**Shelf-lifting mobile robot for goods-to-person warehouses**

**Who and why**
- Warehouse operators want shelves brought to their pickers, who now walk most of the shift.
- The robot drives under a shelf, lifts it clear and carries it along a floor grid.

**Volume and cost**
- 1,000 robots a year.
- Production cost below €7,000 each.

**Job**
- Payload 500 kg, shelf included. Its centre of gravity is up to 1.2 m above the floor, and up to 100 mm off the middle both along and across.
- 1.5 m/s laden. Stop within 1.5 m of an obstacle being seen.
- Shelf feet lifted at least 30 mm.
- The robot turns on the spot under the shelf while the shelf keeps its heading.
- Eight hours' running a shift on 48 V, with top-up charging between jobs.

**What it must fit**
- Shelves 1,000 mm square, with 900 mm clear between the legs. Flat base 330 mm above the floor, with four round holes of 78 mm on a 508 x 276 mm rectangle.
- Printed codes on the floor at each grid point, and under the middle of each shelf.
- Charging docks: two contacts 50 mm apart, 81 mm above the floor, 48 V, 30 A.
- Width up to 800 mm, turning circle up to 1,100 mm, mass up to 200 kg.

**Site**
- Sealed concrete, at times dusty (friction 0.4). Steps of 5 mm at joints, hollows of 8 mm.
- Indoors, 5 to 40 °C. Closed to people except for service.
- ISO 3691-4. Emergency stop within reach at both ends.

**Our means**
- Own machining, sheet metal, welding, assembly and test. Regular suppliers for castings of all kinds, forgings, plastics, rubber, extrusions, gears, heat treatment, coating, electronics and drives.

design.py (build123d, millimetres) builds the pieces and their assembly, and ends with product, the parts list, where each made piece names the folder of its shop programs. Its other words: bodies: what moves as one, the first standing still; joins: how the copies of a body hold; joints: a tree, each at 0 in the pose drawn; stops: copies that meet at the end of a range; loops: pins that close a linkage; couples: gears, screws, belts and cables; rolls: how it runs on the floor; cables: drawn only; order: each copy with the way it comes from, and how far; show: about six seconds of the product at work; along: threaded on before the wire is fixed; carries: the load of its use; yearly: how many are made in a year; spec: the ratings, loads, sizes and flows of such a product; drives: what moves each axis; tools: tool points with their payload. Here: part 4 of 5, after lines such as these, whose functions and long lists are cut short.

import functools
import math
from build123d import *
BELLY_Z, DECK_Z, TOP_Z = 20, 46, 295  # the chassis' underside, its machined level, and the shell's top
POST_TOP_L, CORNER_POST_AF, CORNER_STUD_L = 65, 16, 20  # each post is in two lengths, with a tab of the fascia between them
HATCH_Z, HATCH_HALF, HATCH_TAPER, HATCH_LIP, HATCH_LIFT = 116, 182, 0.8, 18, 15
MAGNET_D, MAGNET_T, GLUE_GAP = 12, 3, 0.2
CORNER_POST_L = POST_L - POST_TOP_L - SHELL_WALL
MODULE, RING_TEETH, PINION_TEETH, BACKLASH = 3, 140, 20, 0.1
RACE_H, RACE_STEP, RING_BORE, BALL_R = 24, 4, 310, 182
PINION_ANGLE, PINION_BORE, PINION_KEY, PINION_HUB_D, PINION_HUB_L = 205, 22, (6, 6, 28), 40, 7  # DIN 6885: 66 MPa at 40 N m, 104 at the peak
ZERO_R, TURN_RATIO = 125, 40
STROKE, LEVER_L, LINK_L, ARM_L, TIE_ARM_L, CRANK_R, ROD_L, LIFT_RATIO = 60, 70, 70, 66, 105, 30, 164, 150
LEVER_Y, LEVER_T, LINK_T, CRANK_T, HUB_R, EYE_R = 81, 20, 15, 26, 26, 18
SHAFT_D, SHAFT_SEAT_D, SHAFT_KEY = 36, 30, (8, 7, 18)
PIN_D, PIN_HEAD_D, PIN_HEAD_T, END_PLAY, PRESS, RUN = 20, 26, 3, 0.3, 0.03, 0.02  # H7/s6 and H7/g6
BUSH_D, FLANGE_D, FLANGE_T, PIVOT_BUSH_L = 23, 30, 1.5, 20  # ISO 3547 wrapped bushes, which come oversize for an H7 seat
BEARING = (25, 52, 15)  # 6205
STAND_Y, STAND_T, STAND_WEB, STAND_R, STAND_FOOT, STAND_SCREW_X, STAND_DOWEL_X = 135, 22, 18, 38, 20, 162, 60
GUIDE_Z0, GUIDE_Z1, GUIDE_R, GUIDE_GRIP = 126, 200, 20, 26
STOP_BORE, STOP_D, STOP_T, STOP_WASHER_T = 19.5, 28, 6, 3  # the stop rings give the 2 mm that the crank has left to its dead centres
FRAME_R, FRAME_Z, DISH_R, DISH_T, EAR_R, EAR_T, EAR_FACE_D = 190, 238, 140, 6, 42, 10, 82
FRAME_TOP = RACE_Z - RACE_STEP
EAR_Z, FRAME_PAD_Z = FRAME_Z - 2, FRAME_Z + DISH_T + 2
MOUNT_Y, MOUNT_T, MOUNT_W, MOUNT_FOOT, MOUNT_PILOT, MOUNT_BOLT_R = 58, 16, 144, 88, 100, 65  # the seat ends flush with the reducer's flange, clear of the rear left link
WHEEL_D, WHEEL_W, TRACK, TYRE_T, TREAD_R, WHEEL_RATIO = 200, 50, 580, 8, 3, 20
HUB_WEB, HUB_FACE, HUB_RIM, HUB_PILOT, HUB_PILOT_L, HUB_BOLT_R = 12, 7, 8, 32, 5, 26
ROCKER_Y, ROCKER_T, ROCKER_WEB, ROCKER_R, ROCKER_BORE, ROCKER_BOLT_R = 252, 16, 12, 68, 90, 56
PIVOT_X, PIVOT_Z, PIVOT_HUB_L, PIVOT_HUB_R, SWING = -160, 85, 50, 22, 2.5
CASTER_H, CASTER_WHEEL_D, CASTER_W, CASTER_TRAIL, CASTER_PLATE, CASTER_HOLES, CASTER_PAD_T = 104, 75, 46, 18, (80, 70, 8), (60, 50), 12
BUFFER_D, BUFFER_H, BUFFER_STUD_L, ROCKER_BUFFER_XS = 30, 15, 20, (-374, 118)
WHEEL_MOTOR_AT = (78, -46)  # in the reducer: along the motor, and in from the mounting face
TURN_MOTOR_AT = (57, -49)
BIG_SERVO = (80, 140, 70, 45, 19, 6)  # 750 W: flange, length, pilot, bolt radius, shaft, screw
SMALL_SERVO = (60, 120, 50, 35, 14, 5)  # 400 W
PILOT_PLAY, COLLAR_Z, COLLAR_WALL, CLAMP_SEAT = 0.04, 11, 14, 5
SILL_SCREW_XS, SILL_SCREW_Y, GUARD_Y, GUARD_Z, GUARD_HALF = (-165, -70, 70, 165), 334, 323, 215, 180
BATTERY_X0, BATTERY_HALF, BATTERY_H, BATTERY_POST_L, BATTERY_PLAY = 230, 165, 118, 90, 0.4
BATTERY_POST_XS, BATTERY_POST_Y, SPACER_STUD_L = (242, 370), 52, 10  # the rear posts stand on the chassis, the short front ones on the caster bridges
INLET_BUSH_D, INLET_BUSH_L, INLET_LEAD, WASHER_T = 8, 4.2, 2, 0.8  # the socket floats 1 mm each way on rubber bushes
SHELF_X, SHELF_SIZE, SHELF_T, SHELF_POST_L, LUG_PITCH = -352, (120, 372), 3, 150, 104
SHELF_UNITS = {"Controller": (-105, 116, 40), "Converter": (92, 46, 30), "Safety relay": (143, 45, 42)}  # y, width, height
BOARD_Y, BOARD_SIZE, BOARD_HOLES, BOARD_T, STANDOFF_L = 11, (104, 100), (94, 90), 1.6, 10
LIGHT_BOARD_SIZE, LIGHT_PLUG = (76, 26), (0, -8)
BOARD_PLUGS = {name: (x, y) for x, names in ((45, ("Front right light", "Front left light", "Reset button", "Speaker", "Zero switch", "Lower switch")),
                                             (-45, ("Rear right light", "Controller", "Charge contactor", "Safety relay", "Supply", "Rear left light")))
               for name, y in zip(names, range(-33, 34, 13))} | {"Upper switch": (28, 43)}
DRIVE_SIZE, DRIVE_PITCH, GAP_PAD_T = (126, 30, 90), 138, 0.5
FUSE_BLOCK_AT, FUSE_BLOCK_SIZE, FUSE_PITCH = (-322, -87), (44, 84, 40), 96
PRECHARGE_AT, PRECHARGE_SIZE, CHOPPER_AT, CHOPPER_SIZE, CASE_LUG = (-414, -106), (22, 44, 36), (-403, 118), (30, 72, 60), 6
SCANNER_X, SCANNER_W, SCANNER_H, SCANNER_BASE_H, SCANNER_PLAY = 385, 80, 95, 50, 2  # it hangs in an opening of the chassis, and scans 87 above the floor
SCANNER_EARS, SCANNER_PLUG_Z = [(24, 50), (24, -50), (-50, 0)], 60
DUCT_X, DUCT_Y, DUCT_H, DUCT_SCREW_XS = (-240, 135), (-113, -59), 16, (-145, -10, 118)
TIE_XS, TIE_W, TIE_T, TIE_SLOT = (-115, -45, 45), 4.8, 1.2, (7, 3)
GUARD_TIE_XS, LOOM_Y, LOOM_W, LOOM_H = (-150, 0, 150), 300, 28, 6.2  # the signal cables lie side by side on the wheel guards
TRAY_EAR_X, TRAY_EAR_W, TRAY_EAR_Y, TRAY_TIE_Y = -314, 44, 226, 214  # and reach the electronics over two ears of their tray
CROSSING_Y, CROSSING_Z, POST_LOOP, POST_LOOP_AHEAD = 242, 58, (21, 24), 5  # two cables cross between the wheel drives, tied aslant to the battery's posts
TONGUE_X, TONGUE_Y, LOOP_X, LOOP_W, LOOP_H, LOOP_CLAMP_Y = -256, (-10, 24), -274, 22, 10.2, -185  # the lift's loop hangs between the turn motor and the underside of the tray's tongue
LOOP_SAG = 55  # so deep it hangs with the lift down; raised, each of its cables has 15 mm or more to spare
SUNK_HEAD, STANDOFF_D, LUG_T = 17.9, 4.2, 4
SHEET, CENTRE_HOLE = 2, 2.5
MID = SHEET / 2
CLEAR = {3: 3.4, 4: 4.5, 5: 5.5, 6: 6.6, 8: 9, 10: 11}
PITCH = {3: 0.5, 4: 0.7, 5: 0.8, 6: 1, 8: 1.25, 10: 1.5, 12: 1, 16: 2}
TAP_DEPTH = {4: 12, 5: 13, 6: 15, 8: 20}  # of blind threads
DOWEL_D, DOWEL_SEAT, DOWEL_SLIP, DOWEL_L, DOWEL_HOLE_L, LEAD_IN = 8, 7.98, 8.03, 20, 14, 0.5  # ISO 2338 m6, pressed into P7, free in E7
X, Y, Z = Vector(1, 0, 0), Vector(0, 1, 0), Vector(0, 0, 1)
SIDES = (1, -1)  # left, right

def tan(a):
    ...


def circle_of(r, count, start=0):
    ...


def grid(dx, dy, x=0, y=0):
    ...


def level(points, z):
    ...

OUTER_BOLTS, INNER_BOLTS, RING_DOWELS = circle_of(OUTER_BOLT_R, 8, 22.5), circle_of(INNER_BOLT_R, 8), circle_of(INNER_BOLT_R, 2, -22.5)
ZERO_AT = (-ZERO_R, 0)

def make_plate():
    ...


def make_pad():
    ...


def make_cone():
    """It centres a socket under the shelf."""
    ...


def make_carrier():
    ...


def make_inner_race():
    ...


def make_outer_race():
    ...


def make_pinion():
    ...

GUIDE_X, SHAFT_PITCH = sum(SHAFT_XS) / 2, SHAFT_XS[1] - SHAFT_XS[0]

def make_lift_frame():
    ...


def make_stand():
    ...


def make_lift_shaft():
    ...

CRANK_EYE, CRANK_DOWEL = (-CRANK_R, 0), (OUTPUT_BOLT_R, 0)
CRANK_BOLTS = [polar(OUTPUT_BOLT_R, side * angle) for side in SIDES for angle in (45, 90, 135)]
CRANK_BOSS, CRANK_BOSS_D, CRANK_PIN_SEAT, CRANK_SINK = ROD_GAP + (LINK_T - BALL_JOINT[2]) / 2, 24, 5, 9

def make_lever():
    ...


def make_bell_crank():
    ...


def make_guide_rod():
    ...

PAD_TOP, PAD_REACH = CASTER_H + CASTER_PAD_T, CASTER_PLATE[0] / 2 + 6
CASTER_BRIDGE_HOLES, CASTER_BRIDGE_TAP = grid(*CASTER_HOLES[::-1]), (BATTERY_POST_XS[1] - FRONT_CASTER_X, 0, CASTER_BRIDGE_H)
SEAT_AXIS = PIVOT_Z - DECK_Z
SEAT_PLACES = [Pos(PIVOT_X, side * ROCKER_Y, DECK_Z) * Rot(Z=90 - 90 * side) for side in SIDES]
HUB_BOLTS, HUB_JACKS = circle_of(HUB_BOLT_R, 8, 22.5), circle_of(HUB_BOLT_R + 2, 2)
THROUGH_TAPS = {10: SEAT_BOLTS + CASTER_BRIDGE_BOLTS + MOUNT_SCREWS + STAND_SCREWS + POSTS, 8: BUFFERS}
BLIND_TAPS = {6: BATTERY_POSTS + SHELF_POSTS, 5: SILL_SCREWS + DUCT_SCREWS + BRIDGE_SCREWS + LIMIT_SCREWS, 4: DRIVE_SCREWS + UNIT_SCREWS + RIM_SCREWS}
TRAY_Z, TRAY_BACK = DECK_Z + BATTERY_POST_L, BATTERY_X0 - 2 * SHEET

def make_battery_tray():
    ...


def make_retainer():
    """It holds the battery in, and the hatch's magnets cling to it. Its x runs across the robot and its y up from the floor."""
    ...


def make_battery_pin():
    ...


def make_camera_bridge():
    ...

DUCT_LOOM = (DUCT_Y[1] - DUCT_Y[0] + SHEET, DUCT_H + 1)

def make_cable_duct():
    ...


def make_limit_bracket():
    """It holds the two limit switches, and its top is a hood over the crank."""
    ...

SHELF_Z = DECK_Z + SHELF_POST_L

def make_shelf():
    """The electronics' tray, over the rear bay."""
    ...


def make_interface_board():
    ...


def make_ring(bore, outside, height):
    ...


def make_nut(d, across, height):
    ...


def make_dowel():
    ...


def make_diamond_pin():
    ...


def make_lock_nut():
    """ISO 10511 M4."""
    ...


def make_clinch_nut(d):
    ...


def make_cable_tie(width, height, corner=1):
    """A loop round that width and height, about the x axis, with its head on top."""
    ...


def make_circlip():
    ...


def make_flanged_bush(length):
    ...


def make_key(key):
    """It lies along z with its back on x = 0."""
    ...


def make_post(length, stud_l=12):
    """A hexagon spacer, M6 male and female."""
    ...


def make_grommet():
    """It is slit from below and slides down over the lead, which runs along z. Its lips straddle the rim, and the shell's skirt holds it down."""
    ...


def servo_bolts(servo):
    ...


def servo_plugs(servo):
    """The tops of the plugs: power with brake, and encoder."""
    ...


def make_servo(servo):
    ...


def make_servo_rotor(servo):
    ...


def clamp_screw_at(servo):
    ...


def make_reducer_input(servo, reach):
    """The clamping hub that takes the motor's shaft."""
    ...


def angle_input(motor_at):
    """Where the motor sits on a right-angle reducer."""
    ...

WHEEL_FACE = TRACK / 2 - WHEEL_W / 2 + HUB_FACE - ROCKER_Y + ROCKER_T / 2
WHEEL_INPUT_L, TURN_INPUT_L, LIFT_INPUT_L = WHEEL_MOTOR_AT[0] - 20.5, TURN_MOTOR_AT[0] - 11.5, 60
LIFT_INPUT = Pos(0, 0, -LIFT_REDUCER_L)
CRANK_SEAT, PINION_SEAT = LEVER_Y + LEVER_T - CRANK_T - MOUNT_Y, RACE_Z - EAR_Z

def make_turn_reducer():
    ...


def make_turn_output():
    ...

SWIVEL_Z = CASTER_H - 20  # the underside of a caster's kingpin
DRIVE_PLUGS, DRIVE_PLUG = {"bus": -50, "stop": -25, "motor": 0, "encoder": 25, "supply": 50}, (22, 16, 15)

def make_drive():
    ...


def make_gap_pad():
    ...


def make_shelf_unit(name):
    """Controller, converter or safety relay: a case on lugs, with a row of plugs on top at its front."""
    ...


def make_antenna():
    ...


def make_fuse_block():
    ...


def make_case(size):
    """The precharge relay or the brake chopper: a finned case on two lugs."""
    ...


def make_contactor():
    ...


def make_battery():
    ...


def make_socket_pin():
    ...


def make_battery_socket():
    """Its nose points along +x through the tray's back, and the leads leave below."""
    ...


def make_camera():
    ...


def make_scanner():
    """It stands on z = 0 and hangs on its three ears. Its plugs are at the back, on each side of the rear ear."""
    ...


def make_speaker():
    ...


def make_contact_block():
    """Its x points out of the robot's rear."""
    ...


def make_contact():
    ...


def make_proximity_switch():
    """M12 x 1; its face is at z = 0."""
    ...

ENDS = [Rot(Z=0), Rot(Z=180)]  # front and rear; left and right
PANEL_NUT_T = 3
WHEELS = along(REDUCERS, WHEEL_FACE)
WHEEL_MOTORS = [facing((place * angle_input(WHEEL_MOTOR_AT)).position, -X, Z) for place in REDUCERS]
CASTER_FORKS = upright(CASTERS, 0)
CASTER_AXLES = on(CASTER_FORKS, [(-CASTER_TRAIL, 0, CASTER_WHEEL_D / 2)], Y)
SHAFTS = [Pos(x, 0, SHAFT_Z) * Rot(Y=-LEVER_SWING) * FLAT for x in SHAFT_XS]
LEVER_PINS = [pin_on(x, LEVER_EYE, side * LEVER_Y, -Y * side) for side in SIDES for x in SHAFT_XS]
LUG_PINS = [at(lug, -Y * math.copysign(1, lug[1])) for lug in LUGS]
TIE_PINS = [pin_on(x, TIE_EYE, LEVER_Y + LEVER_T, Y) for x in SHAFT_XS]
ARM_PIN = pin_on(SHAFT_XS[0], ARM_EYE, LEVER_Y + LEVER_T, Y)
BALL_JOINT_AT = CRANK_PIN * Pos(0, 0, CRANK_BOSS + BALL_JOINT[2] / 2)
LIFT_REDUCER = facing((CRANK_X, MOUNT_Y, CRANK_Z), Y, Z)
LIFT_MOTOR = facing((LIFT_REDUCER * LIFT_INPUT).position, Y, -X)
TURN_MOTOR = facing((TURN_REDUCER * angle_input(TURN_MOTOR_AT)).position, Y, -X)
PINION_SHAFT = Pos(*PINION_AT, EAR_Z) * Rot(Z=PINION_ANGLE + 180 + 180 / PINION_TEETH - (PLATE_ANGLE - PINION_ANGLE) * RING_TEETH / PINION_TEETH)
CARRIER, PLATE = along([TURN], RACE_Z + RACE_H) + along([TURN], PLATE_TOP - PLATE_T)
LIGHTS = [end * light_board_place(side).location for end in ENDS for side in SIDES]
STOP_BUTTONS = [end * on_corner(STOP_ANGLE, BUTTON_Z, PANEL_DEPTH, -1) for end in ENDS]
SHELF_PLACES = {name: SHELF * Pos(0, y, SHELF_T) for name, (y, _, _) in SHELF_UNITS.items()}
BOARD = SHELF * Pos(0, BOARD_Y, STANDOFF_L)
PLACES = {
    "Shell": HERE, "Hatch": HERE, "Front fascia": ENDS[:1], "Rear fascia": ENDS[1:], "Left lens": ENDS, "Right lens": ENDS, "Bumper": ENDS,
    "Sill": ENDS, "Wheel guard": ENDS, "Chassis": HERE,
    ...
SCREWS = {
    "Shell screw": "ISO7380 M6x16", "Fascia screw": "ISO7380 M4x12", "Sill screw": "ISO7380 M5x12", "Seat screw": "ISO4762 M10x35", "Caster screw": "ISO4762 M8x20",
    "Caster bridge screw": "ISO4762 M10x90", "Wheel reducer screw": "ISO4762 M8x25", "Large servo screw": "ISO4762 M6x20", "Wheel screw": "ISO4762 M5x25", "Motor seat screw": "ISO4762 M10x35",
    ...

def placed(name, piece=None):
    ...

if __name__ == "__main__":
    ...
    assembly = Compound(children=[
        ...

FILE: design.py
        *placed("Link bush", make_flanged_bush(LINK_T)),  # Link bush
        *placed("Link clip", make_circlip()),  # Link clip
        *placed("Lift shaft", make_lift_shaft()),  # Lift shaft
        *placed("Bell crank", make_bell_crank()),  # Bell crank
        *placed("Lever", make_lever()),  # Lever
        *placed("Shaft key", make_key(SHAFT_KEY)),  # Shaft key
        *placed("Bearing inner ring", make_ring(BEARING[0], 33.6, BEARING[2])),  # Bearing inner ring
        *placed("Bearing outer ring", make_ring(33.7, *BEARING[1:])),  # Bearing outer ring
        *placed("Lift stand", make_stand()),  # Lift stand
        *placed("Guide bush", make_ring(PIN_D + 2 * RUN, BUSH_D, LINK_T)),  # Guide bush
        *placed("Guide rod", make_guide_rod()),  # Guide rod
        *placed("Stop ring", make_ring(STOP_BORE, STOP_D, STOP_T)),  # Stop ring
        *placed("Stop washer", make_ring(CLEAR[8], STOP_D, STOP_WASHER_T)),  # Stop washer
        *placed("Lift frame", make_lift_frame()),  # Lift frame
        *placed("Limit bracket", make_limit_bracket()),  # Limit bracket
        *placed("Proximity switch", make_proximity_switch()),  # Proximity switch
        *placed("Switch nut", make_nut(12, 18, 6)),  # Switch nut
        *placed("Turn reducer", make_turn_reducer()),  # Turn reducer
        *placed("Turn reducer output", make_turn_output()),  # Turn reducer output
        *placed("Turn reducer input", make_reducer_input(SMALL_SERVO, TURN_INPUT_L)),  # Turn reducer input
        *placed("Small servo", make_servo(SMALL_SERVO)),  # Small servo
        *placed("Small rotor", make_servo_rotor(SMALL_SERVO)),  # Small rotor
        *placed("Pinion", make_pinion()),  # Pinion
        *placed("Pinion key", make_key(PINION_KEY)),  # Pinion key
        *placed("Pinion washer", make_ring(CLEAR[8], STOP_D, STOP_WASHER_T)),  # Pinion washer
        *placed("Inner race", make_inner_race()),  # Inner race
        *placed("Outer race", make_outer_race()),  # Outer race
        *placed("Ring dowel", make_dowel()),  # Ring dowel
        *placed("Plate carrier", make_carrier()),  # Plate carrier
        *placed("Plate dowel", make_dowel()),  # Plate dowel
        *placed("Diamond pin", make_diamond_pin()),  # Diamond pin
        *placed("Ring plate", make_plate()),  # Ring plate
        *placed("Pad", make_pad()),  # Pad
        *placed("Cone", make_cone()),  # Cone
        *placed("Camera", make_camera()),  # Camera
        *placed("Camera nut", make_lock_nut()),  # Camera nut
        *placed("Camera bridge", make_camera_bridge()),  # Camera bridge
        *placed("Cable duct", make_cable_duct()),  # Cable duct
        *placed("Cable tie", make_cable_tie(*DUCT_LOOM)),  # Cable tie
        *placed("Guard tie", make_cable_tie(LOOM_W, LOOM_H + SHEET)),  # Guard tie
        *placed("Tray tie", make_cable_tie(LOOM_W, LOOM_H + SHELF_T)),  # Tray tie
        *placed("Post tie", make_cable_tie(*POST_LOOP)),  # Post tie
        *placed("Loop tie", make_cable_tie(LOOP_W, LOOP_H + SHELF_T)),  # Loop tie
        *placed("Motor tie", make_cable_tie(SMALL_SERVO[0] - 1 + LOOP_H, SMALL_SERVO[0] - 1, 8)),  # Motor tie
        *placed("Lead grommet", make_grommet()),  # Lead grommet
        *placed("Gap pad", make_gap_pad()),  # Gap pad
        *placed("Servo drive", make_drive()),  # Servo drive
        *placed("Fuse block", make_fuse_block()),  # Fuse block
        *placed("Contactor", make_contactor()),  # Contactor
        *placed("Precharge relay", make_case(PRECHARGE_SIZE)),  # Precharge relay
        *placed("Brake chopper", make_case(CHOPPER_SIZE)),  # Brake chopper
        *placed("Contact block", make_contact_block()),  # Contact block
        *placed("Charge contact", make_contact()),  # Charge contact
        *placed("Scanner", make_scanner()),  # Scanner
        *placed("Speaker", make_speaker()),  # Speaker
        *placed("Battery post", make_post(BATTERY_POST_L)),  # Battery post
        *placed("Battery spacer", make_post(TRAY_Z - PAD_TOP, SPACER_STUD_L)),  # Battery spacer
        *placed("Battery tray", make_battery_tray()),  # Battery tray
        *placed("Battery", make_battery()),  # Battery
        *placed("Battery retainer", make_retainer()),  # Battery retainer
        *placed("Battery pin", make_battery_pin()),  # Battery pin
        *placed("Battery socket", make_battery_socket()),  # Battery socket
        *placed("Socket bush", make_ring(4.1, INLET_BUSH_D, INLET_BUSH_L)),  # Socket bush
        *placed("Socket washer", make_ring(4.3, 9, WASHER_T)),  # Socket washer
        *placed("Socket pin", make_socket_pin()),  # Socket pin
        *placed("Clinch nut", make_clinch_nut(5)),  # Clinch nut
        *placed("Tray nut", make_clinch_nut(4)),  # Tray nut
        *placed("Tray post", make_post(SHELF_POST_L)),  # Tray post
        *placed("Electronics tray", make_shelf()),  # Electronics tray
        *placed("Controller", make_shelf_unit("Controller")),  # Controller
        *placed("Converter", make_shelf_unit("Converter")),  # Converter
        *placed("Safety relay", make_shelf_unit("Safety relay")),  # Safety relay
        *placed("Antenna", make_antenna()),  # Antenna
        *placed("Standoff", make_ring(3, STANDOFF_D, STANDOFF_L)),  # Standoff
        *placed("Interface board", make_interface_board()),  # Interface board
        *placed("Shell screw"),  # Shell screw
        *placed("Fascia screw"),  # Fascia screw
        *placed("Sill screw"),  # Sill screw
        *placed("Seat screw"),  # Seat screw
        *placed("Caster screw"),  # Caster screw
        *placed("Caster bridge screw"),  # Caster bridge screw
        *placed("Wheel reducer screw"),  # Wheel reducer screw
        *placed("Large servo screw"),  # Large servo screw
        *placed("Wheel screw"),  # Wheel screw
        *placed("Motor seat screw"),  # Motor seat screw
        *placed("Lift reducer screw"),  # Lift reducer screw
        *placed("Crank screw"),  # Crank screw
        *placed("Stand screw"),  # Stand screw
        *placed("Stop screw"),  # Stop screw
        *placed("Guide screw"),  # Guide screw
        *placed("Limit screw"),  # Limit screw
        *placed("Turn reducer screw"),  # Turn reducer screw
        *placed("Small servo screw"),  # Small servo screw
        *placed("Pinion screw"),  # Pinion screw
        *placed("Ring screw"),  # Ring screw
        *placed("Carrier screw"),  # Carrier screw
        *placed("Zero flag"),  # Zero flag
        *placed("Plate screw"),  # Plate screw
        *placed("Pad screw"),  # Pad screw
        *placed("Cone screw"),  # Cone screw
        *placed("Camera screw"),  # Camera screw
        *placed("Duct screw"),  # Duct screw
        *placed("Drive screw"),  # Drive screw
        *placed("Unit screw"),  # Unit screw
        *placed("Retainer screw"),  # Retainer screw
        *placed("Tray screw"),  # Tray screw
        *placed("Battery pin screw"),  # Battery pin screw
        *placed("Socket screw"),  # Socket screw
        *placed("Case screw"),  # Case screw
        *placed("Board screw"),  # Board screw
        *placed("Pivot set screw"),  # Pivot set screw
        *placed("Clamp screw"),  # Clamp screw
    ])


# ---- The product

def of(name, *numbers):
    """Copies of a piece by their numbers, or all of them."""
    return [f"{name}-{n}" for n in numbers or range(1, len(PLACES[name]) + 1)]


def every(*names):
    return [copy for name in names for copy in of(name)]


def share(k, count, *names):
    """The kth of count equal shares of each piece's copies."""
    return [copy for name in names for size in [len(PLACES[name]) // count] for copy in of(name)[k * size:(k + 1) * size]]


def place_of(copy):
    name, _, number = copy.rpartition("-")
    return PLACES[name][int(number) - 1]


def axis_of(copy):
    return Plane(place_of(copy)).z_dir

def thread(male, d, start, end, pitch=None):
    return {"male": male, "d": d, "pitch": pitch or PITCH[d], "from": list(start), "to": list(end)}


def taps(d, points, depth, out=Z, place=Location()):
    return [thread(False, d, (place * Pos(p)).position, (place * Pos(Vector(p) - out * depth)).position) for p in points]


def stud(d, start, end, pitch=None, male=True):
    return [thread(male, d, (0, 0, start), (0, 0, end), pitch)]


def made(folder, material, finish, threads=()):
    return {"folder": folder, "material": material, "finish": finish, **({"threads": threads} if threads else {})}


def bought(name, finish, grams=None, material=None, threads=None, **more):
    return {key: value for key, value in dict(bought=name, finish=finish, grams=grams, material=material, threads=threads, **more).items() if value}


def low_head(standard):
    d, length = map(int, standard.split()[1][1:].split("x"))
    return bought(f"low head cap screw {standard.replace('DIN', 'DIN ')}", "blackened steel", material="steel", threads=stud(d, 0, -length))


def post(length, stud_l=12):
    return bought(f"hexagon spacer M6 x {length}, male and female", "zinc steel", material="steel", threads=stud(6, 0, -stud_l) + stud(6, length, length - 16, male=False))


BLUE, BLACK, CAST, ZINC, DARK = "#0a72d0 plastic", "#26262a plastic", "aluminium", "zinc steel", "blackened steel"
A356, IRON, S235, S355, C45, ALU, GALVANISED = "aluminium A356", "ductile iron", "mild steel S235", "structural steel S355", "steel C45", "aluminium 6061-T6", "galvanised steel DX51D"
FREE_CUTTING = "free-cutting steel 11SMnPb30"
LARGE_SERVO = "servo motor 48 V 750 W 3000 rpm 2.39 N m, 80 flange, with absolute encoder and 24 V brake"
SMALL_SERVO_NAME = "servo motor 48 V 400 W 3000 rpm 1.27 N m, 60 flange, with absolute encoder and 24 V brake"
WHEEL_REDUCER = f"right-angle planetary reducer {WHEEL_RATIO}:1, 90 frame, flange output, 4 kN radial, with lip seal"
LIFT_REDUCER_NAME = f"planetary reducer {LIFT_RATIO}:1, 110 frame, flange output on taper roller bearings, 260 N m, 420 N m peak, 13 kN radial, 800 N m tilting"
TURN_REDUCER_NAME = f"right-angle planetary reducer {TURN_RATIO}:1, 70 frame, 22 shaft, 40 N m, 65 N m peak"
CASTER = f"twin-wheel swivel castor {CASTER_WHEEL_D} mm, polyurethane, 450 kg"
SLEWING_RING = "four-point ball slewing ring bearing, sealed, 140 outer teeth of module 3"
STOP_BUTTON = "emergency stop switch 22 mm, 40 mm mushroom, two NC contacts, 24 V"
CONTROLLER = "vehicle controller 24 V 15 W with CAN, Ethernet switch, inertial sensor and Wi-Fi"
CONTACTS = "charging contact block 48 V 30 A"
INLET = "floating drawer connector 60 V 100 A, two power and six signal contacts"
BALL_JOINT_NAME = "spherical plain bearing GE 20 UK-2RS, PTFE-lined, sealed, maintenance-free"
CIRCLIP = bought("circlip DIN 471 20 x 1.2", DARK, material="spring steel", flexible=True)
DOWEL = {"bought": f"ISO2338 {DOWEL_D}x{DOWEL_L}"}


def wrapped_bush(kind, length):
    return bought(f"wrapped {kind} bush {PIN_D} x {BUSH_D} x {length}, ISO 3547, PTFE-lined bronze", "bronze", material="bronze")


def cable_tie(length):
    return bought(f"cable tie {TIE_W} x {length}", "black plastic", material="PA6", flexible=True)


def motor_taps(servo, place):
    return taps(servo[5], level(servo_bolts(servo), 0), 15, -Z, place)


def clamp_tap(servo):
    return taps(5, [(0, 0, -CLAMP_SEAT - 0.75)], 14, Z, clamp_screw_at(servo))


PIECES = {
    "Chassis": made("chassis", A356, CAST, [t for d, points in THROUGH_TAPS.items() for t in taps(d, level(points, DECK_Z), DECK_Z - BELLY_Z)]
                    + [t for d, points in BLIND_TAPS.items() for t in taps(d, level(points, DECK_Z), TAP_DEPTH[d])]),
    "Shell": made("shell", "ABS", BLUE), "Hatch": made("hatch", "ABS", BLUE),
    "Front fascia": made("front_fascia", "ABS", BLACK), "Rear fascia": made("rear_fascia", "ABS", BLACK),
    "Left lens": made("left_lens", "PC", "#dfe8ff plastic"), "Right lens": made("right_lens", "PC", "#dfe8ff plastic"),
    "Sill": made("sill", "steel DC01", "#0c6e2c paint"), "Wheel guard": made("wheel_guard", GALVANISED, ZINC),
    "Pivot seat": made("pivot_seat", ALU, CAST), "Pivot pin": made("pivot_pin", C45, "steel"),
    "Rocker": made("rocker", IRON, "dark grey paint"), "Caster bridge": made("caster_bridge", ALU, CAST, taps(6, [CASTER_BRIDGE_TAP], CASTER_PAD_T)),
    "Wheel hub": made("wheel_hub", A356, CAST), "Tyre": made("tyre", "TPU", "#7c1f24 plastic"),
    "Motor seat": made("motor_seat", ALU, CAST), "Crank": made("crank", "alloy steel 42CrMo4", DARK, taps(16, [(*CRANK_EYE, CRANK_T)], CRANK_T + CRANK_BOSS - CRANK_PIN_SEAT)),
    "Connecting rod": made("connecting_rod", S355, ZINC), "Tie rod": made("tie_rod", S355, ZINC), "Link": made("link", S355, ZINC),
    "Link pin": made("link_pin", C45, "steel"), "Lug pin": made("lug_pin", C45, "steel"), "Diamond pin": made("diamond_pin", C45, "steel"), "Lift shaft": made("lift_shaft", S355, DARK),
    "Bell crank": made("bell_crank", S355, DARK), "Lever": made("lever", S355, DARK),
    "Lift stand": made("lift_stand", A356, CAST), "Guide rod": made("guide_rod", "hardened shaft steel", "steel"),
    "Lift frame": made("lift_frame", A356, "#2a2a2c paint", taps(8, level(INNER_BOLTS, FRAME_TOP), FRAME_TOP - FRAME_Z) + taps(12, [(*ZERO_AT, FRAME_PAD_Z)], FRAME_PAD_Z - FRAME_Z)),
    "Limit bracket": made("limit_bracket", GALVANISED, ZINC),
    "Pinion": made("pinion", "case-hardening steel 16MnCr5", "steel"), "Plate carrier": made("plate_carrier", ALU, "black anodised aluminium"),
    "Ring plate": made("ring_plate", S235, "#38383a paint"), "Pad": made("pad", S235, "#38383a paint"), "Cone": made("cone", C45, ZINC),
    "Camera bridge": made("camera_bridge", GALVANISED, ZINC), "Cable duct": made("cable_duct", GALVANISED, ZINC),
    "Battery tray": made("battery_tray", GALVANISED, ZINC), "Battery retainer": made("battery_retainer", GALVANISED, ZINC),
    "Battery pin": made("battery_pin", FREE_CUTTING, ZINC, stud(5, 0, TAP_DEPTH[5], male=False)),
    "Corner post": made("corner_post", FREE_CUTTING, ZINC, stud(10, -3, -CORNER_STUD_L) + taps(6, [(0, 0, CORNER_POST_L)], TAP_DEPTH[6])),
    "Electronics tray": made("electronics_tray", "aluminium 5052-H32", CAST),
    "Interface board": made("interface_board", "FR4", "green plastic"), "Light board": made("light_board", "FR4", "white plastic"),

    **{name: low_head(standard) if standard.startswith("DIN") else {"bought": standard} for name, standard in SCREWS.items()},
    "Light screw": {"bought": "TAPPING 2.9x9.5"}, "Hatch magnet": {"bought": f"MAGNET {MAGNET_D}x{MAGNET_T}"},
    "Chassis dowel": DOWEL, "Ring dowel": DOWEL, "Plate dowel": DOWEL, "Crank dowel": DOWEL, "Socket washer": {"bought": "ISO7089 M4"},
    "Switch nut": {"bought": "ISO4035 M12x1"}, "Camera nut": {"bought": "ISO10511 M4"}, "Clinch nut": {"bought": "CLINCH M5"}, "Tray nut": {"bought": "CLINCH M4"},
    "Standoff": {"bought": f"STANDOFF M3x{STANDOFF_L}"},
    "Bearing inner ring": {"bought": "BEARING 6205"}, "Bearing outer ring": {"bought": "BEARING 6205"},
    "Shell post": post(POST_TOP_L), "Battery post": post(BATTERY_POST_L), "Battery spacer": post(TRAY_Z - PAD_TOP, SPACER_STUD_L), "Tray post": post(SHELF_POST_L),
    "Pivot clip": CIRCLIP, "Link clip": CIRCLIP, "Guide bush": wrapped_bush("plain", LINK_T),
    "Link bush": wrapped_bush("flanged plain", LINK_T + FLANGE_T), "Pivot bush": wrapped_bush("flanged plain", PIVOT_BUSH_L + FLANGE_T),
    "Shaft key": bought("parallel key DIN 6885 A 8 x 7 x 18", "steel", material="steel"), "Pinion key": bought("parallel key DIN 6885 A 6 x 6 x 28", "steel", material="steel"),
    "Stop ring": bought("polyurethane rubber buffer ring 19.5 x 28 x 6, 90 Shore A", "#c89030 rubber", material="rubber"),
    "Cable tie": cable_tie(200), "Guard tie": cable_tie(200), "Tray tie": cable_tie(200), "Post tie": cable_tie(200), "Loop tie": cable_tie(200), "Motor tie": cable_tie(300),
    "Socket bush": bought("rubber bush 4 x 8 x 4.2 on a bonded steel sleeve", "black rubber", material="rubber"), "Lead grommet": bought("split slide-in rubber grommet for a 20 mm notch and a 3 mm cable", "black rubber", material="rubber"),
    "Stop washer": bought("washer ISO 7094 M8", ZINC, material="steel"), "Pinion washer": bought("washer ISO 7094 M8", ZINC, material="steel"),
    "Shell sleeve": bought("spacer sleeve 6.4 x 8 x 3.5", ZINC, material="steel"), "Fascia sleeve": bought("spacer sleeve 4.3 x 5.5 x 3", ZINC, material="steel"),
    "Crank pin": bought("shoulder screw ISO 7379 20 x 20, M16", DARK, material="steel", threads=stud(16, 0, -22)),
    "Ball joint inner ring": bought(BALL_JOINT_NAME, "steel", material="steel"), "Ball joint outer ring": bought(BALL_JOINT_NAME, "steel", material="steel"),
    "Buffer": bought("polyurethane rubber buffer 30 x 15 with M8 stud, 90 Shore A, 3 kN", "#c89030 rubber", 30, "rubber", stud(8, 0, -BUFFER_STUD_L)),
    "Bumper": bought("rubber safety switch edge 24 x 5.5, 24 V, with 8k2 end resistor and adhesive back", "black rubber", 120, "rubber"),
    "Stop button": bought(STOP_BUTTON, "black plastic", 40, threads=stud(22, 0, -20, 1.5)), "Stop mushroom": bought(STOP_BUTTON, "#c8323c plastic", 8),
    "Stop nut": bought("panel nut M22 x 1.5", "black plastic", 2, "PA6", stud(22, 0, PANEL_NUT_T, 1.5, False)),
    "Button": bought("stainless push button switch 16 mm, 24 V", "stainless steel", 15, threads=stud(16, 0, -20, 1)),
    "Release switch": bought("key switch 16 mm, 24 V 2 A, spring return", "stainless steel", 20, threads=stud(16, 0, -20, 1)),
    "Service socket": bought("M12 Ethernet panel socket with two 24 V poles, M16 x 1", "black plastic", 14, threads=stud(16, 0, -14, 1)),
    "Panel nut": bought("panel nut M16 x 1", "steel", 3, "steel", stud(16, 0, PANEL_NUT_T, 1, False)),
    "Legend plate": bought("self-adhesive legend plate 26 x 16", "#d8d8dc plastic", 0.5, "PVC"),
    "Caster plate": bought(CASTER, ZINC, 390, threads=taps(8, level(grid(*CASTER_HOLES), CASTER_H), CASTER_PLATE[2])),
    "Caster fork": bought(CASTER, ZINC, 430), "Caster wheels": bought(CASTER, "#303034 plastic", 640),
    "Large servo": bought(LARGE_SERVO, "#202022 paint", 2600), "Large rotor": bought(LARGE_SERVO, "steel", 850),
    "Small servo": bought(SMALL_SERVO_NAME, "#202022 paint", 1350), "Small rotor": bought(SMALL_SERVO_NAME, "steel", 400),
    "Wheel reducer": bought(WHEEL_REDUCER, "#9a9ca0 paint", 4200, threads=taps(8, level(circle_of(ROCKER_BOLT_R, 8, 22.5), 0), 14) + motor_taps(BIG_SERVO, angle_input(WHEEL_MOTOR_AT))),
    "Wheel reducer output": bought(WHEEL_REDUCER, "steel", 1900, threads=taps(5, level(HUB_BOLTS, WHEEL_FACE), 16)), "Wheel reducer input": bought(WHEEL_REDUCER, "steel", 300, threads=clamp_tap(BIG_SERVO)),
    "Lift reducer": bought(LIFT_REDUCER_NAME, "#9a9ca0 paint", 6600, threads=taps(8, level(circle_of(MOUNT_BOLT_R, 8, 22.5), 0), 14) + motor_taps(BIG_SERVO, LIFT_INPUT)),
    "Lift reducer output": bought(LIFT_REDUCER_NAME, "steel", 1600, threads=taps(8, level(CRANK_BOLTS, CRANK_SEAT), 18)), "Lift reducer input": bought(LIFT_REDUCER_NAME, "steel", 330, threads=clamp_tap(BIG_SERVO)),
    "Turn reducer": bought(TURN_REDUCER_NAME, "#9a9ca0 paint", 1900, threads=taps(6, level(servo_bolts(SMALL_SERVO), 0), 14) + motor_taps(SMALL_SERVO, angle_input(TURN_MOTOR_AT))),
    "Turn reducer output": bought(TURN_REDUCER_NAME, "steel", 400, threads=taps(8, [(0, 0, PINION_SEAT + RACE_H - 0.5)], 19)), "Turn reducer input": bought(TURN_REDUCER_NAME, "steel", 180, threads=clamp_tap(SMALL_SERVO)),
    "Inner race": bought(SLEWING_RING, "steel", 5400), "Outer race": bought(SLEWING_RING, "steel", 6200, threads=taps(8, level(OUTER_BOLTS, RACE_STEP + RACE_H), TAP_DEPTH[8])),
    "Proximity switch": bought("inductive proximity sensor M12 x 1, 24 V, 4 mm", "chrome", 25, threads=stud(12, 0, -42)),
    "Camera": bought("code reading camera 24 V 4 W with ring light", "black plastic", 220),
    "Gap pad": bought("glass-reinforced silicone thermal pad 0.5 mm", "#7f93b0 plastic", 4, "silicone"),
    "Servo drive": bought("servo drive 48 V 20 A, 60 A peak, CAN, with quick-stop input, encoder output, two-channel safe torque off and a brake output on its own 24 V", "#33363b paint", 550),
    "Fuse block": bought("fused distribution block 58 V with 80 A slow main fuse and eight branch fuses", "black plastic", 260),
    "Contactor": bought("DC contactor 48 V 100 A, 24 V coil, with mirror contact", "black plastic", 190),
    "Precharge relay": bought("precharge relay 48 V 10 A, 24 V coil, with 22 ohm resistor and mirror contact", "black plastic", 60),
    "Brake chopper": bought("brake chopper 56 V 40 A with built-in resistor, 2 kJ a stop", "aluminium", 280),
    "Contact block": bought(CONTACTS, "black plastic", 190), "Charge contact": bought(CONTACTS, "copper", 36),
    "Scanner": bought("safety laser scanner 80 x 80 x 95, 24 V 6 W, PL d, 5 m, with 32 switched fields, two encoder inputs and two monitored stop outputs", "#18181a plastic", 800),
    "Speaker": bought("speaker 8 ohm 3 W, 66 mm", "black plastic", 110),
    "Battery": bought("lithium iron phosphate battery pack 48 V 27 Ah, 60 A, 135 A for 10 s, with management board, contactor, fuse, protection and thermistor", "#34383e paint", 14000),
    "Battery socket": bought(INLET, "black plastic", 30), "Socket pin": bought(INLET, "copper", 8),
    "Controller": bought(CONTROLLER, "#b4b8bc paint", 650), "Antenna": bought(CONTROLLER, "black plastic", 8),
    "Converter": bought("DC-DC converter 48 V to 24 V 150 W", "aluminium", 260),
    "Safety relay": bought("two-channel safety relay 24 V with a latching stop for buttons and switch edges, a self-resetting stop for the scanner, feedback loop, and instant and delayed outputs", "#e0b818 plastic", 250),
}

NAMES = ("left", "right")
CASTER_NAMES = ("rear left", "rear right", "front left", "front right")
CASTER_CARRIERS = ("left rocker", "right rocker", "chassis", "chassis")
LINK_NAMES = ("rear left link", "front left link", "rear right link", "front right link")
SHAFT_NAMES = ("rear shaft", "front shaft")


def caster_mount(k):
    return of("Caster plate", k + 1) + share(k, 4, "Caster screw")


def pinned(*numbers):
    return of("Link pin", *numbers) + of("Link clip", *numbers)


BODIES = {"chassis": of("Chassis")}
for k, side in enumerate(NAMES):
    BODIES[f"{side} rocker"] = share(k, 2, "Rocker", "Pivot bush", "Wheel reducer", "Wheel reducer screw") + share(k, 3, "Large servo", "Large servo screw") + caster_mount(k)
    BODIES[f"{side} wheel"] = share(k, 2, "Wheel reducer output", "Wheel hub", "Tyre", "Wheel screw")
    BODIES[f"{side} rotor"] = [f"{name}-{k + 1}" for name in ("Large rotor", "Wheel reducer input", "Clamp screw")]
for k, name in enumerate(CASTER_NAMES):
    BODIES[f"{name} fork"], BODIES[f"{name} caster"] = of("Caster fork", k + 1), of("Caster wheels", k + 1)
for k, name in enumerate(SHAFT_NAMES):
    BODIES[name] = share(k, 2, "Lift shaft", "Bell crank", "Lever", "Bearing inner ring") + of("Shaft key", 2 * k + 1, 2 * k + 2) + pinned(k + 1, k + 3, k + 5, *[7][k:])
for k, name in enumerate(LINK_NAMES):
    BODIES[name] = of("Link", k + 1) + of("Link bush", k + 1, k + 8)
BODIES |= {
    "tie rod": of("Tie rod") + of("Link bush", 5, 6),
    "connecting rod": every("Connecting rod", "Ball joint outer ring") + of("Link bush", 7),
    "crank": every("Crank", "Crank screw", "Crank dowel", "Lift reducer output", "Crank pin", "Ball joint inner ring"),
    "lift rotor": of("Large rotor", 3) + of("Lift reducer input") + of("Clamp screw", 3),
    "lift frame": every("Lift frame", "Lug pin", "Motor tie", "Guide rod", "Stop ring", "Stop washer", "Stop screw", "Guide screw", "Turn reducer", "Turn reducer screw", "Small servo", "Small servo screw", "Inner race", "Ring dowel", "Ring screw")
    + of("Link clip", 8, 9, 10, 11) + of("Proximity switch", 3) + of("Switch nut", 5) + of("Diamond pin", 1),
    "turntable": every("Outer race", "Plate carrier", "Carrier screw", "Zero flag", "Plate dowel", "Ring plate", "Plate screw", "Pad", "Cone", "Pad screw", "Cone screw") + of("Diamond pin", 2),
    "pinion": every("Pinion", "Turn reducer output", "Pinion key", "Pinion washer", "Pinion screw"),
    "turn rotor": every("Small rotor", "Turn reducer input") + of("Clamp screw", 4),
}


def pairs(firsts, seconds, how):
    return [[a, b, how] for a, b in zip(firsts, seconds * len(firsts) if len(seconds) == 1 else seconds, strict=True)]


def twice(copies):
    return [copy for copy in copies for _ in range(2)]


BELL_CRANKS = of("Bell crank")
JOINS = [
    *pairs(of("Chassis dowel"), of("Chassis"), "press"), *pairs(of("Ring dowel"), of("Lift frame"), "press"), *pairs(of("Plate dowel"), of("Plate carrier"), "press"),
    *pairs(of("Diamond pin"), every("Lift frame", "Plate carrier"), "press"),
    *pairs(of("Pivot bush"), twice(of("Rocker")), "press"), *pairs(of("Guide bush"), of("Lift stand") * 2, "press"),
    *pairs(of("Link bush"), of("Link") + of("Tie rod") * 2 + of("Connecting rod") + of("Link"), "press"), *pairs(of("Ball joint outer ring"), of("Connecting rod"), "press"),
    *pairs(of("Link pin"), BELL_CRANKS + of("Lever") + BELL_CRANKS + BELL_CRANKS[:1], "press"), *pairs(of("Lug pin"), of("Lift frame"), "press"),
    *pairs(BELL_CRANKS + of("Lever"), of("Lift shaft") * 2, "press"), *pairs(BELL_CRANKS + of("Lever"), of("Lift shaft") * 2, "weld"),
    *pairs(of("Bearing inner ring"), twice(of("Lift shaft")), "press"), *pairs(of("Crank dowel"), of("Crank"), "press"),
    *pairs(of("Link clip"), every("Link pin", "Lug pin"), "snap"), *pairs(of("Pivot clip"), of("Pivot pin"), "snap"),
    *pairs(every("Wheel reducer input", "Lift reducer input", "Turn reducer input"), every("Large rotor", "Small rotor"), "clamp"),
    *pairs(of("Tyre"), of("Wheel hub"), "overmould"),
    *pairs(of("Clinch nut"), of("Battery tray"), "press"), *pairs(of("Standoff"), of("Electronics tray"), "press"),
    *pairs(of("Tray nut"), of("Battery tray") * 2 + of("Electronics tray") * 6, "press"), *pairs(of("Stop ring"), of("Guide rod") * 2, "press"),
    *pairs(of("Socket bush"), of("Battery socket"), "press"),
    *pairs(of("Cable tie"), of("Cable duct"), "tie"), *pairs(of("Guard tie"), sorted(of("Wheel guard") * len(GUARD_TIE_XS)), "tie"),
    *pairs(every("Tray tie", "Loop tie"), of("Electronics tray"), "tie"), ["Motor tie-1", "Small servo-1", "tie"], *pairs(of("Post tie"), of("Battery post"), "tie"),
    *pairs(every("Left lens", "Right lens", "Bumper"), every("Front fascia", "Rear fascia") * 3, "glue"), *pairs(of("Legend plate"), twice(every("Front fascia", "Rear fascia")), "glue"),
    *pairs(of("Hatch magnet"), of("Hatch"), "glue"), *pairs(of("Hatch magnet"), of("Battery retainer"), "magnet"),
    ["Battery-1", "Battery tray-1", "rests"],  # between the tray's sides, and on the four pins
]


def hinge(name, parent, child, place, axis=None, **more):
    return {"name": name, "type": "hinge", "on": parent, "moves": child, "at": place.position, "axis": axis or Plane(place).z_dir, **more}


def loop(first, second, place):
    return {"between": [first, second], "at": place.position, "axis": Y}


def floats(swing):
    return {"range": [-swing, swing], "holds_by": "load"}  # it is the floor under their wheels that sets them


JOINTS = [
    {"name": "lift", "type": "slide", "on": "chassis", "moves": "lift frame", "at": (GUIDE_X, STAND_Y, GUIDE_Z1), "axis": Z, "range": [0, STROKE]},
    hinge("turntable", "lift frame", "turntable", CARRIER), hinge("pinion", "lift frame", "pinion", PINION_SHAFT), hinge("turn rotor", "lift frame", "turn rotor", TURN_MOTOR),
    hinge("crank", "chassis", "crank", LIFT_REDUCER), hinge("lift rotor", "chassis", "lift rotor", LIFT_MOTOR),
    *[hinge(name, "chassis", name, place, Y) for name, place in zip(SHAFT_NAMES, SHAFTS)],
    *[hinge(name, "lift frame", name, place * Pos(0, 0, 10), Y) for name, place in zip(LINK_NAMES, LUG_PINS)],
    hinge("tie rod", "rear shaft", "tie rod", TIE_PINS[0] * Pos(0, 0, 10)), hinge("connecting rod", "rear shaft", "connecting rod", ARM_PIN * Pos(0, 0, 10)),
    *[hinge(f"{side} rocker", "chassis", f"{side} rocker", seat * Pos(0, 0, SEAT_AXIS), Y, **floats(SWING)) for side, seat in zip(NAMES, SEAT_PLACES)],
    *[hinge(f"{side} wheel", f"{side} rocker", f"{side} wheel", place, Y) for side, place in zip(NAMES, WHEELS)],
    *[hinge(f"{side} rotor", f"{side} rocker", f"{side} rotor", place) for side, place in zip(NAMES, WHEEL_MOTORS)],
    *[hinge(f"{name} swivel", carrier, f"{name} fork", place * Pos(0, 0, SWIVEL_Z + 4)) for name, carrier, place in zip(CASTER_NAMES, CASTER_CARRIERS, CASTER_FORKS)],
    *[hinge(f"{name} caster", f"{name} fork", f"{name} caster", place) for name, place in zip(CASTER_NAMES, CASTER_AXLES)],
]
LOOPS = [
    *[loop(shaft, link, place * Pos(0, 0, 10)) for shaft, link, place in zip(SHAFT_NAMES * 2, LINK_NAMES, LEVER_PINS)],
    loop("front shaft", "tie rod", TIE_PINS[1] * Pos(0, 0, 10)), loop("crank", "connecting rod", BALL_JOINT_AT),
]
STOPS = [
    {"joint": "lift", "at": 0, "between": ["Stop ring-1", "Lift stand-1"]}, {"joint": "lift", "at": STROKE, "between": ["Stop ring-3", "Lift stand-1"]},
    *[{"joint": f"{side} rocker", "at": end * SWING, "between": [f"Rocker-{k + 1}", f"Buffer-{2 * k + n}"]} for k, side in enumerate(NAMES) for n, end in ((1, -1), (2, 1))],
]


def geared(rotor, joint, ratio, reducer, k=1):
    return {"follows": rotor, "drive": joint, "ratio": ratio, "between": [f"{reducer} input-{k}", f"{reducer} output-{k}"], "unit": True}


COUPLES = [
    *[geared(f"{side} rotor", f"{side} wheel", sign * WHEEL_RATIO, "Wheel reducer", k + 1) for k, (side, sign) in enumerate(zip(NAMES, SIDES))],
    geared("lift rotor", "crank", LIFT_RATIO, "Lift reducer"),
    {"follows": "pinion", "drive": "turntable", "ratio": -RING_TEETH / PINION_TEETH, "between": ["Pinion-1", "Outer race-1"]},
    geared("turn rotor", "pinion", TURN_RATIO, "Turn reducer"),
]
# Wheels: 2.39 N m x 20 x 0.94. Turntable: the reducer's 40 N m, and 65 at the peak, x 7 x 0.95.
# Lift: 32.8 mm a radian at mid stroke, so 7500 N ask 246 N m of the reducer, and 12000 N ask 394 N m, 12.7 kN radial and 670 N m of tilting.
DRIVE_AXES = [
    *[{"joint": f"{side} wheel", "by": [f"Large servo-{k + 1}", f"Large rotor-{k + 1}"], "rated": 45, "peak": 135, "speed": 860, "brake": True} for k, side in enumerate(NAMES)],
    {"joint": "lift", "by": ["Large servo-3", "Large rotor-3"], "rated": 7500, "peak": 12000, "speed": 30, "brake": True},
    {"joint": "turntable", "by": ["Small servo-1", "Small rotor-1"], "rated": 260, "peak": 420, "speed": 60, "brake": True},
]


# ---- Order of assembly

def put(copies, way=Z, travel=340):
    return {"put": copies, "from": way, "travel": travel}


def driven(copies, travel=340, sense=1):
    """Screws, pins and the like go in along their own axes; those of one direction together."""
    ways = {tuple(round(v, 3) for v in axis_of(copy)): axis_of(copy) for copy in copies}
    return [put([copy for copy in copies if (axis_of(copy) - way).length < 0.01], way * sense, travel) for way in ways.values()]


def group(name, first, *steps):
    return {"group": name, "steps": [{"put": first}, *steps]}


def unit(k, *names):
    return [f"{name}-{k}" for name in names]


def caster_steps(n):
    return put(unit(n + 1, "Caster plate", "Caster fork", "Caster wheels"), -Z, 120), put(share(n, 4, "Caster screw"), Z, 100)


def drive_unit(k, *path):
    """The wheel goes on last, over the chassis' rim, and so comes off alone."""
    out = Y * SIDES[k]
    return [group(f"{NAMES[k]} wheel", of("Wheel hub", k + 1), {"put": of("Tyre", k + 1), "in_place": "poured"}),  # moulded onto the hub, which stands in the mould as its insert
            group(f"{NAMES[k]} drive", of("Rocker", k + 1), *driven(share(k, 2, "Pivot bush"), 60), *caster_steps(k),
                  put(of("Pivot seat", k + 1), -Z, 120), *driven(of("Pivot pin", k + 1), 120, -1), *driven(of("Pivot clip", k + 1), 60), put(of("Pivot set screw", k + 1), Z, 60),
                  put(unit(k + 1, "Wheel reducer", "Wheel reducer output", "Wheel reducer input"), -out, 120), put(share(k, 2, "Wheel reducer screw"), out, 100),
                  put(unit(k + 1, "Large servo", "Large rotor"), X, 100), put(share(k, 3, "Large servo screw"), X, 170), *driven(of("Clamp screw", k + 1), 100)),
            {"put": [f"@{NAMES[k]} drive"], "path": list(path)}, put(share(k, 2, "Seat screw")),
            {"put": [f"@{NAMES[k]} wheel"], "path": [out * (HUB_PILOT_L + 1), Z * (DECK_Z + 1), out * 100]}, put(share(k, 2, "Wheel screw"), out, 100)]


def servo_drive(k):
    return [put(share(k, 4, name)) for name in ("Gap pad", "Servo drive", "Drive screw")]


def shaft_group(k):
    """The levers are welded on."""
    return group(SHAFT_NAMES[k], of("Lift shaft", k + 1), put(of("Shaft key", 2 * k + 1, 2 * k + 2), Plane(SHAFTS[k]).x_dir, 30),
                 put(of("Bell crank", k + 1), Y, 80), put(of("Lever", k + 1), -Y, 80), *driven(of("Link pin", k + 1, k + 3, k + 5, *[7][k:]), 60, -1),
                 *[put(unit(2 * k + n, "Bearing inner ring", "Bearing outer ring"), Y * side, 40) for n, side in zip((1, 2), SIDES)])


def rod_group(name, rod, bushes):
    return group(name, rod, *[put([bush], axis_of(bush), 30) for bush in bushes])


def inward(copies, axis, way=-Z * 300):
    """In from below, between the levers, and then onto the pins."""
    return {"put": copies, "path": [axis * 25, way]}


def fascia_group(k):
    end, name = ENDS[k], ("Front fascia", "Rear fascia")[k]
    steps = []
    for n, lens in enumerate(("Left lens", "Right lens")):
        out = Plane(LIGHTS[2 * k + n]).z_dir
        steps += [put(of(lens, k + 1), out, 80), put(of("Light board", 2 * k + n + 1), -out, 120), put(share(2 * k + n, 4, "Light screw"), -out, 120)]
    steps += [put(unit(k + 1, "Stop button", "Stop mushroom"), Plane(STOP_BUTTONS[k]).z_dir, 120), *driven(of("Stop nut", k + 1), 150, -1)]
    fittings, nuts = ((of("Service socket") + of("Button", 1, 2), (1, 2, 3)), (of("Button", 3) + of("Release switch"), (4, 5)))[k]
    steps += [*driven(fittings + share(k, 2, "Legend plate"), 100), *driven(of("Panel nut", *nuts), 150, -1)]
    way = Plane(end).x_dir
    return [group(name.lower(), of(name), *steps, put(of("Bumper", k + 1), way, 260)), {"put": [f"@{name.lower()}"], "path": [way * 7, Z * 300]}]


ORDER = [
    {"put": of("Chassis")}, put(of("Chassis dowel")), put(of("Buffer")),
    group("cameras", of("Camera bridge"), put(of("Camera", 1), -Z, 80), put(of("Camera", 2), Z, 30), put(of("Camera screw"), -Z, 80), put(of("Camera nut"), Z, 50)),
    put(["@cameras"]), put(of("Cable duct")), put(of("Duct screw")), {"put": of("Cable tie"), "in_place": "tied"},
    *servo_drive(1), *servo_drive(2), *servo_drive(3),
    put(every("Fuse block", "Contactor", "Precharge relay", "Brake chopper", "Scanner", "Speaker")), put(every("Contact block", "Charge contact")), put(of("Unit screw")),
    *drive_unit(1, Z * 340),
    *[group(f"{side} bridge", of("Caster bridge", k + 1), *caster_steps(k + 2)) for k, side in enumerate(NAMES)],
    *[put([f"@{side} bridge"]) for side in NAMES], put(of("Caster bridge screw")),

    group("crank", of("Crank"), put(of("Crank dowel"), -Y, 30)),  # the dowel is pressed on the bench, and only slides into the reducer's flange
    group("lift gearmotor", of("Motor seat"), put(every("Lift reducer", "Lift reducer output", "Lift reducer input"), -Y, 80), put(of("Lift reducer screw"), Y, 120),
          put(unit(3, "Large servo", "Large rotor"), -Y, 60), put(share(2, 3, "Large servo screw"), -Y, 170), *driven(of("Clamp screw", 3), 100),
          put(["@crank"], Y, 100), put(of("Crank screw"), Y, 100)),
    put(["@lift gearmotor"]), put(of("Motor seat screw")),
    shaft_group(0), shaft_group(1),
    *[rod_group(name, of("Link", k + 1), of("Link bush", k + 1, k + 8)) for k, name in enumerate(LINK_NAMES)],
    rod_group("tie rod", of("Tie rod"), of("Link bush", 5, 6)),
    group("connecting rod", of("Connecting rod"), put(of("Link bush", 7), -Y, 30), put(every("Ball joint outer ring", "Ball joint inner ring"), Y, 30)),
    *[group(f"{side} stand", of("Lift stand", k + 1), put(of("Guide bush", k + 1), -Z, 120), put(of("Guide bush", k + 3), Z, 40)) for k, side in enumerate(NAMES)],
    group("turn gearmotor", every("Turn reducer", "Turn reducer output", "Turn reducer input"), put(every("Small servo", "Small rotor"), -Y, 60), put(of("Small servo screw"), -Y, 150),
          *driven(of("Clamp screw", 4), 100), {"put": of("Motor tie"), "in_place": "tied"}),
    group("lift", of("Lift frame"), *driven(of("Lug pin"), 100, -1), put(of("Ring dowel") + of("Diamond pin", 1), Z, 40), put(of("Proximity switch", 3), Z, 80), put(of("Switch nut", 5), Z, 60),
          put(["@turn gearmotor"], -Z, 120), put(of("Turn reducer screw"), Z, 60),
          *[put([f"@{name}"], -Z, 200) for name in SHAFT_NAMES],
          *[inward([f"@{name}"], Plane(pin).z_dir) for name, pin in zip(LINK_NAMES, LEVER_PINS)],
          *[inward(of("Link clip", k + 1, k + 8), Plane(pin).z_dir) for k, pin in enumerate(LEVER_PINS)],
          put(["@tie rod"], Y, 120), put(["@connecting rod"], Y, 120), put(of("Link clip", 5, 6, 7), Y, 120),
          *[put([f"@{side} stand"], Y * sign, 200) for side, sign in zip(NAMES, SIDES)],
          *[put(of("Stop ring", k + 1), Y * side, 80) for k, side in enumerate(SIDES)],
          put(of("Guide rod"), -Z, 220), put(of("Guide screw"), Z, 80), put(of("Stop ring", 3, 4), -Z, 60), put(of("Stop washer"), -Z, 60), put(of("Stop screw"), -Z, 60)),
    put(["@lift"]), put(of("Stand screw")),
    put(of("Crank pin"), Y, 300),  # it is torqued from the open left side; the left drive then goes in under the frame
    *drive_unit(0, Z * 50, Y * 300), *servo_drive(0),
    group("limit switches", of("Limit bracket"), put(of("Proximity switch", 1, 2), Y, 80), put(of("Switch nut", 1, 2), -Y, 40), put(of("Switch nut", 3, 4), Y, 40)),
    {"put": ["@limit switches"], "path": [Z * 50, -X * 58, Z * 300]}, put(of("Limit screw")),

    {"put": of("Pinion key"), "path": [Plane(PINION_SHAFT).x_dir * 10, Z * 100]}, put(of("Pinion")), put(of("Pinion washer")), put(of("Pinion screw")),
    put(every("Inner race", "Outer race")), put(of("Ring screw")),
    group("carrier", of("Plate carrier"), put(of("Zero flag"), -Z, 30), put(of("Plate dowel") + of("Diamond pin", 2), Z, 30)), put(["@carrier"]), put(of("Carrier screw")),

    put(every("Battery post", "Battery spacer", "Tray post")), {"put": of("Post tie"), "in_place": "tied"},
    group("battery tray", of("Battery tray"), {"put": of("Clinch nut"), "path": [-X * 6, -Z * 30]},
          put(of("Tray nut", 1, 2), X, 30), put(of("Battery pin", 1, 2), X, 40), put(of("Battery pin screw", 1, 2), -X, 30),
          put(every("Battery socket", "Socket pin"), -X, 40), *[put(of(name), -X, 30) for name in ("Socket bush", "Socket washer", "Socket screw")]),
    {"put": ["@battery tray"], "path": [Z * 5, X * 20, Z * 300]},
    group("electronics", of("Electronics tray"), put(of("Standoff") + of("Tray nut")[2:], -Z, 30), put(of("Interface board"), Z, 30), put(of("Board screw"), Z, 30),
          put(every("Controller", "Antenna"), Z, 60), put(every("Converter", "Safety relay"), Z, 60), put(of("Case screw"), Z, 80)),
    put(["@electronics"]), put(of("Tray screw")),
    put(of("Sill")), put(of("Wheel guard")), put(of("Sill screw")), put(of("Corner post")),
    *fascia_group(0), *fascia_group(1), put(of("Lead grommet")), put(of("Fascia sleeve")), put(of("Fascia screw")), put(of("Shell sleeve", 5, 6, 7, 8)), put(of("Shell post")),
    {"put": every("Guard tie", "Tray tie", "Loop tie"), "in_place": "tied"},
    put(of("Shell")), put(of("Shell sleeve", 1, 2, 3, 4)), put(of("Shell screw")),
    group("retainer", of("Battery retainer"), put(of("Battery pin", 3, 4), -X, 40), put(of("Battery pin screw", 3, 4), X, 30)),
    put(of("Battery"), X, 230), put(["@retainer"], X, 100), put(of("Retainer screw"), X, 100),
    group("hatch", of("Hatch"), put(of("Hatch magnet"), -X, 40)),
    {"put": ["@hatch"], "path": [Z * HATCH_LIFT, X * 100]},  # a finger in the recess slides it up on its magnets, and its lip then gives a grip
    put(of("Ring plate")), put(of("Plate screw")), put(of("Pad")), put(of("Cone")), put(every("Pad screw", "Cone screw")),
]

# ---- Cables
# Ties hold them in the duct, on the wheel guards, on the tray's ears, on the battery's posts and at both ends of the lift's loop. The ties that only bundle them are not drawn

POWER, BUSBAR, MOTOR, ENCODER, SIGNAL, SAFETY = "black rubber", "copper", "#e06a10 rubber", "#2e8b3e rubber", "#8c8f94 rubber", "#e0b818 rubber"
BEND = 3.5  # the radius of a corner, in diameters

def cable(d, finish, *legs):
    """Each leg is a body and the corners that the cable turns on it. Between two legs it hangs free."""
    through = []
    for body, *corners in legs:
        corners = [Vector(c) for c in corners]
        ways = [(b - a).normalized() for a, b in zip(corners, corners[1:])]
        marks = [(corners[0], ways[0])]
        for corner, before, after in zip(corners[1:], ways, ways[1:]):
            reach = BEND * d * tan(before.get_angle(after) / 2)
            marks += [(corner - before * reach, before), (corner + after * reach, after)]
        marks.append((corners[-1], ways[-1]))
        through += [[body, point, way] for k, (point, way) in enumerate(marks) if k in (0, len(marks) - 1) or min((point - other).length for other in (marks[k - 1][0], corners[-1])) > d / 2]
    return {"d": d, "finish": finish, "through": through}


def fixed(d, finish, *corners):
    return cable(d, finish, ("chassis", *corners))


def spot(place, *point):
    return (place * Pos(*point)).position


def on_piece(name, *point, k=0):
    return spot(PLACES[name][k], *point)


def drive_plug(k, name, along=0, across=0, down=0):
    """The middle of a plug's top, or a place beside it: the thick cables leave sideways."""
    return on_piece("Servo drive", DRIVE_PLUGS[name] + along, across, DRIVE_SIZE[2] + DRIVE_PLUG[2] - down, k=k)


def motor_plug(k, n):
    return spot((WHEEL_MOTORS + [LIFT_MOTOR, TURN_MOTOR])[k], servo_plugs(BIG_SERVO if k < 3 else SMALL_SERVO)[n])


def tray_plug(name, y, x=33):
    return spot(SHELF_PLACES[name], x, y, SHELF_UNITS[name][2] + 6)


def board_plug(name):
    return spot(BOARD, *BOARD_PLUGS[name], BOARD_T)


def light_plug(k):
    return spot(LIGHTS[k], LIGHT_PLUG[0], LIGHT_PLUG[1] + 1, 2.5)


def battery_plug(x, y, side):
    return on_piece("Battery socket", x, y, side * 10)


def fuse_top(y):
    return on_piece("Fuse block", -12, y, FUSE_BLOCK_SIZE[2])


def contactor_stud(k, side, x=0, z=62):
    return on_piece("Contactor", x, 11 * side, z, k=k)


def to_fuses(y):
    """A 48 V cable from the front of the duct straight into the fuse block."""
    return [(DUCT_X[1], y, DECK_Z + 8), (FUSE_BLOCK_AT[0] + FUSE_BLOCK_SIZE[0] / 2, y, DECK_Z + 8)]


def loom(side, lane, d):
    """Back along a wheel guard and in over the tray's ear, in a lane so far out from the middle of the ties."""
    x, y, high, low = TRAY_EAR_X - lane, side * (LOOM_Y + lane), GUARD_Z + MID + d / 2, SHELF_Z + SHELF_T + d / 2
    return [(GUARD_HALF, y, high), (-GUARD_HALF - 10, y, high), (x, y, low), (x, side * TRAY_TIE_Y, low)]


def crossing(d, finish, first, last, drop_x, lane):
    """From a plug of one wheel drive to the other's: down beside each drive at drop_x, and over the floor in front of the lift, in a lane so far ahead of the battery's posts."""
    halves = []
    for plug in (first, last):
        top, y = plug + Z * BEND * d, math.copysign(CROSSING_Y + lane, plug.Y)
        halves.append([plug, top, (drop_x, y, top.Z), (drop_x, y, CROSSING_Z), (BATTERY_POST_XS[0] + lane, y, CROSSING_Z)])
    return fixed(d, finish, *halves[0], *halves[1][::-1])


def wheel_lead(k, n, d, finish, rise):
    """An arch from a wheel motor to its drive; it gives as the rocker swings."""
    motor, drive = motor_plug(k, n), drive_plug(k, ("motor", "encoder")[n])
    return cable(d, finish, (f"{NAMES[k]} rocker", motor, motor + Z * rise), ("chassis", drive + Z * (rise + 3), drive))


def lift_loop(d, finish, before, x, after):
    """A cable from the lift frame: through the motor's tie, down in a bight whose lowest point lies at x, and up through the tie under the tray's tongue.
    before is its way to the first tie, and after its way on from the second."""
    start, (tongue_x, *_) = Vector(before[-1]), after[0]
    end = Vector(tongue_x, sum(TONGUE_Y) / 2 - TIE_W, SHELF_Z - d / 2)
    bottom = Vector(x, (start.Y + end.Y) / 2, start.Z - LOOP_SAG)
    chord = (bottom - start).normalized()
    lead = cable(d, finish, ("lift frame", *before), ("chassis", end, *after))
    split_at = sum(mark[0] == "lift frame" for mark in lead["through"])
    lead["through"][split_at:split_at] = [["lift frame", (start + bottom) / 2, 2 * chord.Y * chord - Y], ["lift frame", bottom, Y]]
    return lead


def scanner_plug(y):
    return Vector(SCANNER_X - SCANNER_W / 2 - 8, y, SCANNER_PLUG_Z)


def from_scanner(y, x):
    """Out of the scanner's back, and outward in a lane at x, behind the caster's bridge."""
    side = math.copysign(1, y)
    return [scanner_plug(y), (x, y, SCANNER_PLUG_Z), (x, y + side * 45, 105), (x, side * 205, 105)]


# 48 V: the battery (27 Ah, 60 A, 135 A for 10 s; the power button closes its own contactor) feeds the fuse block by two leads of 16 mm2. Its slow 80 A main fuse feeds
#   the drive contactor, and that four slow 30 A branch fuses and the four drives, by 4 mm2; both wheels at their peak draw about 100 A for a second.
#   The precharge relay fills the drives through 22 ohm before the contactor closes. The brake chopper takes a laden stop's 750 J above 56 V.
#   The charging contacts (30 A) reach the fuse block through the charging contactor, dead until docked.
# 24 V, 6 A: the converter, on a fuse of its own, feeds the interface board, and behind a 2.5 A fuse on it the controller and the safety relay, 1.7 A in all.
#   A lead of its own takes the brakes' 1.6 A to the safety relay's contacts.
# Each motor has a power cable with the cores of its brake, and an encoder cable, both to its own drive.
# CAN runs from the lift drive through the turntable drive, the controller and both wheel drives to the battery.
# Controller: the scanner's data and its field select, both cameras and the service socket, each with its supply in the same cable, and the interface board.
# Interface board: four lights, the front reset button, the speaker, the lift's two limit switches, the turntable's zero switch, and the charging contactor's coil.
# Scanner: each wheel drive passes it that wheel's encoder, and it picks its field by both speeds: 1.8 m long at 1.5 m/s, 0.3 m at 0.3 m/s, and 0.1 m for turning on the spot
#   among shelf legs. The controller selects only the width, the robot's or the shelf's. Reversing faster than 0.3 m/s trips it.
# Safety relay: its stop lines carry the quick stop, both torque-off channels and the brakes' 24 V to the drives. Every stop is of category 1: the motors brake
#   at 1.0 m/s2 (0.5 in reverse) into the chopper, so that the laden robot stands within 1.35 m, and after 1.7 s the torque is cut and the brakes close on still shafts.
#   The scanner's two outputs give a protective stop: the contactor stays in, and 2 s after the field is clear the relay frees the drives and the robot goes on.
#   Both stop buttons and both bumpers give an emergency stop: it also drops the drive contactor, whose mirror contact is watched, and holds until a reset button is pressed.
#   The key switch opens the wheels' brakes alone, for pushing; with a flat battery it takes its 24 V from the service socket.
CABLES = [
    # 48 V
    fixed(9, POWER, battery_plug(-11, 11, -1), (215, 11, 112), (160, -95.5, 54), *to_fuses(-95.5)),  # battery, plus
    fixed(9, POWER, battery_plug(-11, -11, -1), (215, -11, 54), (215, -76.5, 54), *to_fuses(-76.5)),  # battery, minus
    fixed(11, POWER, drive_plug(0, "supply"), (255, 285, 191), (255, 195, 191), (255, 195, 118), (255, -35, 81), (142, -65.5, 54), *to_fuses(-65.5)),  # left wheel drive
